Subject: Sample tube for DNA labs

We supply consumables to molecular biology labs and need a 1.5 mL microtube with an attached snap lid. Users mix, heat, freeze and spin small samples in it, then throw it away. We expect to sell 50 million a year.

It must hold 1.5 mL below the closed lid, with marks at 0.5, 1.0 and 1.5 mL that are right within 5%. The liquid must be visible, and there must be somewhere to write. DNA in dilute samples must not stay on the wall, and nothing may leach into the sample. Some users pierce the lid with a needle.

The tube goes into existing racks, blocks and rotors. Their holes are 11.0 mm across and as little as 13.5 mm apart in a row. The tip sits 38 mm below the hole's edge, and a conical well of 18 degrees included angle carries the last 18 mm. Closed, the tube may be 45 mm tall, and nothing may reach more than 11 mm from its axis. Keep it under 1.3 g, since all of it becomes waste.

Rotors are fixed-angle, at 45 degrees, and reach 30,000 x g with liquids up to 1.2 g/mL. Full, closed tubes are heated to 95 °C and must not leak or pop open. They are also stored at -80 °C, and some labs autoclave them open at 121 °C. The outside gets wiped with 70% ethanol or bleach.

People open hundreds a day with one gloved hand. Opening should take 10 to 30 N at the thumb, and closing no more than 50 N. The lid must stay attached and swing at least 120 degrees clear for pipetting.

We have moulding, printing and assembly halls, a clean room and a toolroom, and regular suppliers of rubber, film, turned parts and coatings.

The designer's answer:

**What a full tube does when heated and spun**

Two load cases rule this tube. The first is heating it full and closed. Suppose the lid leaves 0.29 mL of air over 1.5 mL of water. By 95 °C the water has grown by 0.057 mL and squeezed the air to 0.233 mL. The air is then at 1.013 x 1.256 x 0.29/0.233, or about 1.6 bar, and water vapour adds 0.85. Less the atmosphere, that is about 1.4 bar, and I design for 1.5. On a bore of 8.94 mm it lifts the lid with 0.15 MPa x 62.8 mm², or 9.4 N, while the plastic is soft.

The second is spinning. 1.8 g of liquid at 30,000 x g weighs about 530 N, and at 45 degrees 375 N of that pushes toward the tip. The well carries the cone, but the barrel above it has to hold its own pressure.

**Material and walls**

Polypropylene suits almost every line of the brief: it bends as a hinge, survives 121 °C, and resists ethanol and bleach. Polystyrene is clearer, but softens below 121 °C and cracks when folded. I choose a clarified medical grade. Low binding has to come from the surface itself, so I ask for a polished core and no slip agent or mould release. A coating would add a step and something that could leach.

The mass limit allows 1.3/0.9, or 1.44 cm³ of plastic. Lid and flange take about a quarter of that, which leaves an average wall near 1 mm. Volume pulls the same way. With the outside fixed by the hole and the depth fixed by the well, a 1.2 mm barrel wall would cost about 0.13 mL and leave 1.43 mL.

So the wall is 0.96 mm at the barrel's foot, where spinning strains it most, and 0.87 mm at the plug's seat. At the foot, 16 mm of liquid at 45 degrees gives 1,200 x 294,300 x 0.016 x 0.707, or 4.0 MPa on the axis. The hoop stress is 4.0 x 4.32/0.96, or 18 MPa, against a yield of about 30. I estimate 21 MPa with bending included.

The barrel tapers only from 10.7 to 10.55 mm, so it stays close to the hole. Eight low blocks under the flange bring it to 10.8 mm and centre it. The cone is 18 degrees outside and 17 inside, with a round tip that gathers the pellet. The flange is 13 mm across, which leaves 0.5 mm between neighbours. It is 1.7 mm thick because the hinge loop reaches 1.6 mm below the rim. Under a 1.2 mm flange the loop would hang 0.4 mm too low and touch a flat deck first, so the tube would lean and the cone might not bed fully.

**Keeping the lid down**

A screw cap would hold the pressure easily. But the tube has only 7 mm above the hole's edge, and 5 mm of thread, a 1 mm gasket, a 1.2 mm top and a 1.2 mm flange already make 8.4 mm. It also needs twisting, and can be lost.

A flat lid pressed on the rim by a front hook is simpler. Shared between hinge and hook, the 9.4 N puts about 5 N on the hook. I estimate that a hook small enough for this space holds 19 N cold and about a fifth of that hot, so it would let go.

I therefore use a hollow plug, 4 mm deep. Its bead is 9.08 mm across in the 8.94 mm bore, so it seals by 0.14 mm of squeeze. The skirt thins from 0.6 mm at its root to about 0.4 mm, so that it can give. Friction alone would fade as the plastic relaxes, so the bead snaps under a ring in the bore, 0.09 mm high. The thumb pushes it down a gentle 4 degree ramp. Under the ring both faces slope at 40 degrees to the axis, so the squeezed bead pulls the lid down onto the flange.

A taller ring would hold more pressure, but I estimate that holding three times the rated pressure would take more than 30 N to open. I settle for about twice, which also makes the lid the relief.

I keep a small hook as a second catch for the front. It reaches 0.25 mm under a ledge on the flange. Both faces are undercut by 15 degrees, so a lifting lid draws the hook in. Pushing the tab up bends the lid's front and swings the hook clear, and then the bead peels out front first.

**Getting a plug past the mouth**

The obvious hinge is one thin crease at the flange's edge, 6.5 mm from the axis. The far side of the bead would then swing in 5.06 mm from the axis at a depth of 1.1 mm, where the mouth's radius is 4.54 mm. That is a clash of 0.5 mm.

Two straps, each 1.8 x 0.35 mm, roll into a half loop instead. The lid then turns about a point 8.5 mm out and 1.2 mm below the rim. The clash falls to 0.2 mm, which the straps and skirt can take up. The straps' outer skin stretches by 0.175/1.425, or 12%, which polypropylene stands if the melt has run lengthwise through them.

**One shot, with undercuts that strip**

Hinge, seal and latch are now all one material, so the whole tube is one injection moulding, shot with its lid lying open. At 50 million a year, 64 cavities on a 10 second cycle need about 2,200 hours. Nothing is bought but resin and packing.

The tool sets many details. The barrel has no seam, because it is drawn straight out of a polished cavity with 0.2 degrees of draft; the bore has 0.5. The bars, blocks and writing field stand only 0.03 to 0.06 mm proud, with sloped edges, so they strip from the cavity. The ring strips from the core by stretching the bore 2%, once the cavity has left. The bead stands 0.2 mm beyond its neck, under 5% of the diameter. It strips once the pin inside the plug has been drawn, because the skirt can then bend inward. The hook's catch needs steel above it, so a window through the lid lets a finger reach it.

The order is: mould open, cool, draw the plug's pin, open the tool and strip the tube. Then flex the hinge while it is warm, inspect the seal, fold the lid over, press it home until it clicks, test samples and bag.

**Against the brief**

The model below doesn't yet have the smaller bead called for under Closing, and it can't be released until that is in.

- Volume: met, 1.56 mL below the plug's end. Marks: met, at 0.51, 0.99 and 1.47 mL.
- Visibility: met, through the clear wall. Writing: there is a 90 degree field opposite the marks, 8 mm high; how well ink holds on it is to be tested.
- DNA recovery and leaching: to be tested.
- Piercing: the lid thins to 0.69 mm over a 5.3 mm spot; needle force to be tested.
- Size: met, 41.5 mm tall, 10.0 mm from the axis at the tab and 9.7 mm at the hinge's corners. Mass: met, about 1.2 g.
- Holes: met on diameter, and on pitch with the hinge turned across the row. The flange rests 38 mm above the tip, and the hinge loop ends 1.7 - 1.6, or 0.1 mm above the flange's underside, so it keeps off a flat deck. Seating in the well is to be tested in the rotors. The closed lid is 19.3 mm long, so tubes facing the same way clash in racks with closer rows. The brief doesn't give the distance between rows, so I have to ask the buyer for it before release.
- Spinning: to be tested. The barrel's 21 MPa is an estimate, and holds only if the well carries the cone. Swing-out rotors are excluded, because the full head would bring the barrel close to yield.
- 95 °C: I estimate that the lid lifts at about 3 bar. A long boil will lower that through creep, so it is to be tested.
- Cold: freezing 1.5 mL needs about 0.14 mL of the 0.29 mL of air. Knocks at -80 °C are to be tested. Autoclaving open and wiping suit the material.
- Opening: not yet shown. I estimate 24 N, and the tab bends hard and may whiten. Friction of 0.3 instead of 0.2 on the bead's 40 degree face would make it about 24 x 1.52/1.25, or 29 N, too near the limit of 30 for an estimate. It must be worked out again with the smaller bead, then tested. The tab's lower edge is level with the flange's underside, so on a flat deck the thumb can't get under it, and the tube must be lifted first.
- Closing: missed. I estimate 38 N with friction of 0.2. At 0.3 it would be about 52 N, over the limit. Without slip agent 0.3 is likely, so the bead must be made smaller until closing stays under 50 N there; how much has to be worked out together with the seal and the lid's hold at 95 °C, which both lose by it. To be tested first.
- Lid: the swing is met, at 180 degrees in the hand. In a rack the deck stops it sooner, but past 120 degrees. Whether it stays attached depends on how the melt fills the straps, so they are to be flexed until they break, also at -80 °C and after autoclaving. If they break early, the gate or the straps must change.

design.py (build123d, millimetres) builds the pieces and their assembly, and ends with product, the parts list, where each made piece names the folder of its shop programs. Its other words: bodies: what moves as one, the first standing still; joints: a tree, each at 0 in the pose drawn; holds_by: the pair that keeps a setting, or hand, or load; flexible: thin and springy; stops: copies that meet at the end of a range; order: each copy with the way it comes from, and how far; show: about six seconds of the product at work; stands: false if it is held, hung or bolted down; set: formed after fitting; tube: a soft hose that may be pinched shut; bends: pressed aside as the other moves; yearly: how many are made in a year; spec: the ratings, loads, sizes and flows of such a product; turn: leaves its place by turning.

FILE: design.py
"""1.5 mL low-binding snap-cap microtube: one PP moulding, shot with its lid open and then folded shut."""
from math import asin, cos, degrees, radians, sin, tan

from build123d import *


# The straps run unbroken from flange to lid. So that the lid can swing with its plug, the one moulding
# is drawn as two sides, Tube and Lid, that meet at the fold of the straps

DRAFT, SHUT_DRAFT = 1, 3  # on plain walls, and where steel shuts on steel
PARTING = 0.35  # the tool parts at the straps' roots, so far under the rim and above the lid's underside

# Tube; heights from the tip
RIM_Z = 39.7
FLANGE_D, FLANGE_T = 13, 1.7  # diameter of the standard "tube 1.5"; thick enough to keep the hinge loop off the deck
COLLAR_D = 10.8  # over the collar blocks; "tube 1.5", for an 11.0 rotor hole
BLOCKS, BLOCK_H, BLOCK_ARC = 8, 1.2, 22.5
CONE_Z = 18.6
OUTSIDE = (10.7, 0.2, 9)  # diameter at the rim, draft and cone angle; the polished barrel stays close to the rotor's hole
INSIDE = (9, 0.5, 8.5)  # the wall is thickest at the barrel's foot, where spinning strains it most
FLOOR = 1
LEAD_DEPTH, LEAD_ANGLE = 1.1, 28  # lead-in at the mouth
RIDGE, RIDGE_LAND, RIDGE_FOOT = 0.09, 0.1, 3.55  # ring in the bore: height, crest, and depth of its foot
SEAT_ANGLE = 40  # underside of that ring and back of the bead, which bear on each other
MARKS = [(18.3, 52), (26.5, 124), (34.3, 52)]  # height and arc of the bars for 0.5, 1.0 and 1.5 mL
MARK_H, MARK_RISE = 0.8, 0.05
PATCH_Z, PATCH_H, PATCH_ARC, PATCH_RISE = 23.5, 8, 90, 0.03
CATCH_X, CATCH_CORNER = 7.2, 1  # end of the flange's nose, and its corner radius
CATCH_T, CATCH_W, CATCH_RELIEF = 0.75, 3.2, 0.5  # ledge that the hook grips
RAMP_L, RAMP_H = 0.45, 0.55  # bevel on the nose, which bends the hook aside

# Lid; heights from the rim
LID_H, LID_EDGE = 1.8, 0.4
PLATE_T, EDGE_T = 0.9, 0.8  # plate, and the wall round its edge
INNER_R = 0.25  # roots and inside corners
NOSE_X, NOSE_R, REAR_TAPER, SHOULDER, LUG_W = 6, 4, 22, (-5.4, 4.7), 6
DROOP_X, DROOP = 5, 1  # the tab's top curves down from here, by so much
POCKET_L, HOOK_SLOT = 1.9, 0.5  # pocket round the hook
GUARD_X, WINDOW_X = 7.5, 6.2  # start of the thumb guard, and of the window over the hook
LINE_X, LINE_Y, LINE_L, LINE_W = 6.1, 1.9, 2.2, 0.35  # grooves beside the window
LINE_Z, LINE_TILT = 1.65, 5  # their floor
FIELDS, FIELD_STEP = (9.6, 7.6, 5.4), 0.07  # two round fields and the piercing spot, each a step deeper
PLUG_DEPTH, BEAD_DEPTH = 4, 3.5
PLUG_LIP_T, PLUG_TAPER = 0.4, 1.5  # the skirt tapers from its root to a springy sealing lip
BEAD_PRESS = 0.14  # tight in the bore, on the diameter
BEAD_H, BEAD_LAND, BEAD_LEAD = 0.2, 0.1, 30
HOOK_W, HOOK_T, HOOK_TIP, HOOK_LAND = 2.8, 0.4, 0.3, 0.1
HOOK_BITE, HOOK_PLAY, HOOK_LIFT = 0.25, 0.1, 0.05  # reach under the ledge; play before and below it
HOOK_UNDERCUT = 15  # barb and ledge slope so that a lifting lid draws the hook in; bending the tab up frees it

# Living hinge: two straps, folded round an eye at rim height
HINGE_W, STRAP_W, STRAP_T = 5.6, 1.8, 0.35
LOOP_X, LOOP_D = -7.7, 3.2
FOLD_ANGLE = 55  # guided by its plug, the lid turns about a place so far down the loop

ROOT_X = -FLANGE_D / 2
EYE_R = LOOP_D / 2 - STRAP_T
LOOP_R = EYE_R + STRAP_T / 2
FOLD = [LOOP_X - LOOP_R * cos(radians(FOLD_ANGLE)), 0, RIM_Z - LOOP_R * sin(radians(FOLD_ANGLE))]
TAB_X = NOSE_X + NOSE_R
CEILING = LID_H - PLATE_T
HOOK_X, LIP_X, LIP_Z = CATCH_X + HOOK_PLAY, CATCH_X - HOOK_BITE, -CATCH_T - HOOK_LIFT


def slope(angle):
    return tan(radians(angle))


def radius(face, z):
    """Radius of the outside or the inside of barrel and cone at height z."""
    d, draft, cone = face
    return d / 2 - (RIM_Z - max(z, CONE_Z)) * slope(draft) - max(CONE_Z - z, 0) * slope(cone)


SEAT_R = radius(INSIDE, RIM_Z - RIDGE_FOOT)
BEAD_R = SEAT_R + BEAD_PRESS / 2
NECK_R = BEAD_R - BEAD_H
PLUG_MOUTH_R = NECK_R - PLUG_LIP_T
BARB_Z = LIP_Z - (HOOK_X - LIP_X) * slope(HOOK_UNDERCUT)


def vessel(face, floor):
    """Barrel, cone and round tip as one solid."""
    cone = face[-1]
    with BuildPart() as solid:
        with BuildSketch(Plane.XZ):
            tip_r = radius(face, floor) / slope(45 - cone / 2)
            with BuildLine():
                tip = CenterArc((0, floor + tip_r), tip_r, -90, 90 - cone)
                Polyline(tip @ 1, *[(radius(face, z), z) for z in (CONE_Z, RIM_Z)], (0, RIM_Z), tip @ 0)
            make_face()
        revolve(axis=Axis.Z)
    return solid.part


def pad(low, height, rise, arc):
    """A low pad on the wall, centred on +X; its edges slope so that it strips from the cavity."""
    high = low + height
    low_r, high_r = radius(OUTSIDE, low), radius(OUTSIDE, high)
    with BuildPart() as solid:
        with BuildSketch(Plane.XZ.rotated((0, 0, -arc / 2))):
            Polygon((low_r - rise, low - rise), (low_r + rise, low + rise), (high_r + rise, high - rise), (high_r - rise, high + rise), align=None)
        revolve(axis=Axis.Z, revolution_arc=arc)
    return solid.part


def shield():
    """Outline of the lid: round over the mouth, tapering to the thumb tab, with two rear shoulders."""
    taper = degrees(asin((FLANGE_D / 2 - NOSE_R) / NOSE_X))
    with BuildSketch() as outline:
        with BuildLine():
            nose = CenterArc((NOSE_X, 0), NOSE_R, taper - 90, 180 - 2 * taper)
            flank = CenterArc((0, 0), FLANGE_D / 2, 90 - taper, taper + REAR_TAPER)
            cheek = Line(nose @ 1, flank @ 0)
            rear = Polyline(flank @ 1, SHOULDER, (ROOT_X, LUG_W / 2))
            mirror([flank, cheek, rear], about=Plane.XZ)
            Line((ROOT_X, LUG_W / 2), (ROOT_X, -LUG_W / 2))
        make_face()
    return outline.sketch


def drafted(outline, parting, up, down=0):
    """An outline at its parting, drawn so far up and down with draft."""
    with BuildPart() as solid, Locations((0, 0, parting)):
        add(extrude(outline, up, taper=DRAFT, mode=Mode.PRIVATE))
        if down:
            add(extrude(outline, down, taper=DRAFT, mode=Mode.PRIVATE), rotation=(180, 0, 0))
    return solid.part


def crown(blank, top, droop_x, edge_r):
    """A blank cut off at a top that droops toward the tab and has a rounded edge."""
    with BuildPart() as solid:
        with BuildSketch(Plane.XZ):
            with BuildLine():
                back = Polyline((TAB_X, -FLANGE_T), (ROOT_X, -FLANGE_T), (ROOT_X, top), (droop_x, top))
                droop = TangentArc(back @ 1, (TAB_X, top - DROOP), tangent=(1, 0))
                Line(droop @ 1, back @ 0)
            make_face()
        extrude(amount=FLANGE_D, both=True)
        add(blank, mode=Mode.INTERSECT)
        tops = [edge for face in solid.faces() if face.normal_at().Z > 0.5 for edge in face.edges()]
        fillet([edge for edge in tops if tops.count(edge) == 1], edge_r)
    return solid.part


def straps(profile):
    """Both hinge straps, from their profile in X and Z."""
    with BuildPart() as pair:
        with BuildSketch(Plane.XZ.offset(-HINGE_W / 2), Plane.XZ.offset(HINGE_W / 2 - STRAP_W)):
            add(profile)
        extrude(amount=STRAP_W)
    return pair.part


def strap_roots(thick, side):
    """The straps' ends, which don't bend: they flare into the lid (side 1) or the flange (side -1)."""
    with BuildSketch() as profile:
        with BuildLine():
            flare = TangentArc((LOOP_X, side * LOOP_D / 2), (ROOT_X, side * thick), tangent=(1, 0))
            Polyline(flare @ 1, (ROOT_X + STRAP_T, side * thick), (ROOT_X + STRAP_T, side * PARTING), (LOOP_X, side * PARTING), flare @ 0)
        make_face()
        with Locations((LOOP_X, 0)):
            Circle(EYE_R, mode=Mode.SUBTRACT)
    return straps(profile.sketch)


def strap_bend(start, angle):
    """A stretch of the folded straps, with the rim at z = 0."""
    with BuildSketch() as profile:
        with BuildLine():
            CenterArc((LOOP_X, 0), LOOP_R, start, angle)
        trace(line_width=STRAP_T)
    return straps(profile.sketch)


def ramp():
    """What the bevel takes off the flange's nose, in X and Z."""
    with BuildSketch() as profile, Locations((CATCH_X, RIM_Z)):
        Polygon((-RAMP_L, 0), (0, -RAMP_H), (RAMP_L, -RAMP_H), (2 * RAMP_L, 0), align=None)
    return profile.sketch


def hook_wide(*points):
    """A profile in X and Z, as wide as the hook; its sides close in downward."""
    with BuildPart() as solid:
        with BuildSketch(Plane.XZ):
            Polygon(*points, align=None)
        extrude(amount=HOOK_W, both=True)
        with BuildSketch(Plane.YZ.offset(NOSE_X)), Locations((0, LID_H)):
            Trapezoid(HOOK_W, LID_H + FLANGE_T, 90 - SHUT_DRAFT, rotation=180, align=(Align.CENTER, Align.MIN))
        extrude(amount=NOSE_R, both=True, mode=Mode.INTERSECT)
    return solid.part


def window():
    """Room for the steel finger that reaches through the lid and forms the hook's catch."""
    lean = (LID_H - BARB_Z) * slope(SHUT_DRAFT)
    heel = (WINDOW_X + lean, BARB_Z + (HOOK_X - WINDOW_X - lean) * slope(HOOK_UNDERCUT))
    return hook_wide((WINDOW_X, LID_H), heel, (HOOK_X, BARB_Z), (HOOK_X + lean, LID_H))


def plug_hollow():
    """Room inside the plug, up to the lid's plate."""
    with BuildPart() as solid:
        with BuildSketch(Plane.XZ) as profile:
            Polygon((0, -PLUG_DEPTH), (PLUG_MOUTH_R, -PLUG_DEPTH), (PLUG_MOUTH_R - (CEILING + PLUG_DEPTH) * slope(PLUG_TAPER), CEILING), (0, CEILING), align=None)
            fillet(profile.vertices().sort_by(Axis.X)[-2], 2 * INNER_R)
        revolve(axis=Axis.Z)
    return solid.part


def tube_body():
    with BuildSketch() as flange:  # with a nose for the hook and a lug for the straps
        add(shield())
        Rectangle(CATCH_X, FLANGE_D, align=(Align.MIN, Align.CENTER), mode=Mode.INTERSECT)
        fillet(flange.vertices().group_by(Axis.X)[-1], CATCH_CORNER)
        Circle(FLANGE_D / 2)
        Rectangle(-ROOT_X, LUG_W, align=(Align.MAX, Align.CENTER))
        fillet(flange.vertices().group_by(Axis.X)[1], 2 * INNER_R)
    with BuildPart() as tube:
        add(vessel(OUTSIDE, 0))
        with Locations((0, 0, RIM_Z)):
            add(drafted(flange.sketch, -PARTING, PARTING, FLANGE_T - PARTING))
            add(strap_roots(FLANGE_T, -1))
        # Ledge for the hook, with a ramp above it
        with BuildSketch(Plane.XZ):
            add(ramp())
        extrude(amount=FLANGE_D, both=True, mode=Mode.SUBTRACT)
        with BuildSketch(Plane.XZ), Locations((CATCH_X, RIM_Z - CATCH_T)):
            Polygon((0, 0), (-CATCH_RELIEF, CATCH_RELIEF * slope(HOOK_UNDERCUT)), (-CATCH_RELIEF - FLANGE_T * slope(SHUT_DRAFT), -FLANGE_T), (0, -FLANGE_T), align=None)
        extrude(amount=CATCH_W / 2, both=True, mode=Mode.SUBTRACT)
        # Collar blocks, graduation bars and writing field
        with PolarLocations(0, BLOCKS, start_angle=180 / BLOCKS):
            add(pad(RIM_Z - FLANGE_T - BLOCK_H, BLOCK_H + FLANGE_T / 2, COLLAR_D / 2 - radius(OUTSIDE, RIM_Z - FLANGE_T), BLOCK_ARC))
        for z, arc in MARKS:
            add(pad(z - MARK_H / 2, MARK_H, MARK_RISE, arc), rotation=(0, 0, -90))
        add(pad(PATCH_Z, PATCH_H, PATCH_RISE, PATCH_ARC), rotation=(0, 0, 90))
        # Bore; above its seat, a lead-in and a long ramp to the retaining ring
        add(vessel(INSIDE, FLOOR).split(Plane.XY.offset(RIM_Z - RIDGE_FOOT), Keep.BOTTOM), mode=Mode.SUBTRACT)
        with BuildSketch(Plane.XZ), Locations((0, RIM_Z)):
            crest = RIDGE / slope(SEAT_ANGLE) - RIDGE_FOOT
            Polygon((0, 0), (0, -RIDGE_FOOT), (SEAT_R, -RIDGE_FOOT), (SEAT_R - RIDGE, crest), (SEAT_R - RIDGE, crest + RIDGE_LAND),
                    (BEAD_R, -LEAD_DEPTH), (BEAD_R + LEAD_DEPTH * slope(LEAD_ANGLE), 0), align=None)
        revolve(axis=Axis.Z, mode=Mode.SUBTRACT)
    return tube.part


def lid_body():
    blank = drafted(shield(), PARTING, LID_H, PARTING + FLANGE_T)
    with BuildSketch() as coring:
        add(shield())
        offset(amount=-EDGE_T)
    with BuildSketch() as pocket, Locations((HOOK_X + HOOK_T, 0)):  # frees the hook at its back and sides
        RectangleRounded(POCKET_L, HOOK_W + 2 * HOOK_SLOT, HOOK_SLOT)
    with BuildPart() as lid:
        # Top and edge wall, with square-edged shoulders
        add(crown(blank, LID_H, DROOP_X, LID_EDGE))
        fillet(lid.edges().group_by(Axis.Z)[0], LID_EDGE)
        add(blank.split(Plane.YZ.offset(SHOULDER[0]), Keep.BOTTOM).split(Plane.XY.offset(LID_H), Keep.BOTTOM))
        # Cored from below; the plate thickens toward the tab, to bear the thumb
        for outline, droop_x in ((coring, ROOT_X + EDGE_T / 2), (pocket, CATCH_X)):
            add(crown(drafted(outline.sketch, -FLANGE_T, FLANGE_T + LID_H), CEILING, droop_x, INNER_R), mode=Mode.SUBTRACT)
        # The edge wall lands on the flange; in front of it, it runs on down as a thumb guard
        with BuildSketch(Plane.XZ) as underside:
            Trapezoid(2 * GUARD_X, FLANGE_T, 90 - SHUT_DRAFT, align=(Align.CENTER, Align.MAX))
            fillet(underside.vertices().group_by(Axis.Y)[-1], LID_EDGE)
        extrude(amount=FLANGE_D, both=True, mode=Mode.SUBTRACT)
        add(strap_roots(LID_H, 1))
        # Plug with its sealing bead
        with BuildSketch(Plane.XZ):
            neck_z = BEAD_H / slope(SEAT_ANGLE) - BEAD_DEPTH
            Polygon((0, CEILING + INNER_R), (0, -PLUG_DEPTH), (BEAD_R - (PLUG_DEPTH - BEAD_DEPTH - BEAD_LAND) * slope(BEAD_LEAD), -PLUG_DEPTH),
                    (BEAD_R, -BEAD_DEPTH - BEAD_LAND), (BEAD_R, -BEAD_DEPTH), (NECK_R, neck_z),
                    (NECK_R + (CEILING + INNER_R - neck_z) * slope(DRAFT), CEILING + INNER_R), align=None)
        revolve(axis=Axis.Z)
        fillet(lid.edges(Select.LAST).filter_by(lambda edge: edge.bounding_box().min.Z > 0), INNER_R)
        add(plug_hollow(), mode=Mode.SUBTRACT)
        # Hook: a tapered arm with a round root, an undercut barb and a ramp
        back_x = HOOK_X + (CEILING - BARB_Z) * slope(SHUT_DRAFT) + HOOK_T
        add(hook_wide((back_x, CEILING), (LIP_X, CEILING), (LIP_X, LIP_Z - HOOK_LAND), (HOOK_X, -FLANGE_T), (HOOK_X + HOOK_TIP, -FLANGE_T)))
        fillet(lid.edges().filter_by(Axis.Y).sort_by_distance((back_x, 0, CEILING))[0], INNER_R)
        add(window(), mode=Mode.SUBTRACT)
        # Round fields and piercing spot, with sloped steps
        for steps, d in enumerate(FIELDS, 1):
            with Locations((0, 0, LID_H - steps * FIELD_STEP)):
                Cone(d / 2 - FIELD_STEP, d / 2, FIELD_STEP, align=(Align.CENTER, Align.CENTER, Align.MIN), mode=Mode.SUBTRACT)
        # Two fine grooves, which follow the tab's slope
        with BuildSketch(Location((LINE_X, 0, LINE_Z), (0, LINE_TILT, 0))), Locations((0, LINE_Y), (0, -LINE_Y)):
            SlotOverall(LINE_L, LINE_W)
        extrude(amount=PLATE_T, mode=Mode.SUBTRACT)
    return lid.part


def make_tube():
    with BuildPart() as tube:
        add(tube_body())
        with Locations((0, 0, RIM_Z)):
            add(strap_bend(180 + FOLD_ANGLE, 90 - FOLD_ANGLE))
    return tube.part


def make_lid():
    with BuildPart() as lid:
        add(lid_body())
        add(strap_bend(90, 90 + FOLD_ANGLE))
    return lid.part


if __name__ == "__main__":
    assembly = Compound(children=[
        Location((0, 0, 0)) * make_tube(),  # Tube-1
        Location((0, 0, RIM_Z)) * make_lid(),  # Lid-1
    ])

SEAL = ["Lid-1", "Tube-1"]  # bead tight in the bore and against its ring, hook under the ledge
SWING = {"at": FOLD, "axis": [0, -1, 0]}
CAP = {"joint": "lid", "grip": "Lid-1", "hold": "Tube-1", "by": [SEAL], "source": "worked"}
RACK = {"mate": "tube 1.5 hole", "grip": "Tube-1", "at": [0, 0, RIM_Z - FLANGE_T / 2], "by": ["weight"], "source": "worked"}

product = {
    "name": "1.5 mL low-binding snap-cap microtube",
    "yearly": 50_000_000,
    # One moulding in a clarified low-binding PP: "set" is the folding of its straps, and of the lid only straps, plug, tab and hook flex
    "pieces": {"Tube": {"folder": "tube", "material": "PP medical", "finish": "clear", "set": True},
               "Lid": {"folder": "lid", "material": "PP medical", "finish": "clear", "set": True, "flexible": True}},
    "bodies": {"tube": ["Tube-1"], "lid": ["Lid-1"]},
    # A living hinge with no pin: the straps bend along their length and spring the freed lid open
    "joints": [{"name": "lid", "type": "hinge", "on": "tube", "moves": "lid", **SWING, "range": [0, 180], "holds_by": SEAL}],
    "stops": [{"joint": "lid", "at": 0, "between": SEAL}],
    "bends": [SEAL],
    # Nothing is put together: the lid is folded over on its straps and pressed home
    "order": [{"put": ["Tube-1"]}, {"put": ["Lid-1"], "turn": {**SWING, "angle": 90}, "from": [0, 0, 1], "travel": 10}],
    "show": [{"move": {"lid": 15}, "seconds": 0.8}, {"move": {"lid": 135}, "seconds": 1.5}, {"move": {"lid": 135}, "seconds": 1.2},
             {"move": {"lid": 15}, "seconds": 1.5}, {"move": {"lid": 0}, "seconds": 1}],
    "stands": False,
    "spec": {
        "size": [TAB_X - LOOP_X + LOOP_D / 2, FLANGE_D, RIM_Z + LID_H], "grams": 1.2,
        "rcf": 30000, "range_c": [-80, 121],  # spun in fixed-angle wells that carry the cone, and autoclaved with the lid open
        "mates": [["Tube-1", "tube 1.5"]], "wetted": SEAL, "meets": ["water", "ethanol", "bleach", "autoclave"],
        "loads": [{"in": "Tube-1", "bar": 1.5}],  # full and shut at 95 C; the lid is the relief, and lifts at about twice this
        "acts": [
            {"act": "tube from hole", **RACK, "curve": [[0, 0.01], [38, 0.01]]},
            {"act": "snap cap open", **CAP, "from": 0, "to": 135, "at": [TAB_X - EDGE_T / 2, 0, RIM_Z - FLANGE_T],
             "curve": [[0, 0], [0.2, 9], [0.6, 24], [1.5, 11], [4, 10], [10, 3], [14, -0.2], [135, 0.1]]},
            {"act": "snap cap close", **CAP, "from": 135, "to": 0, "at": [0, 0, RIM_Z + LID_H],
             "curve": [[135, -0.1], [14, 0.4], [11, 10], [7, 24], [2.5, 38], [1.5, 24], [0.6, 2], [0, 10]]},
            {"act": "tube into hole", **RACK, "curve": [[0, -0.01], [38, -0.01]]}]},
}
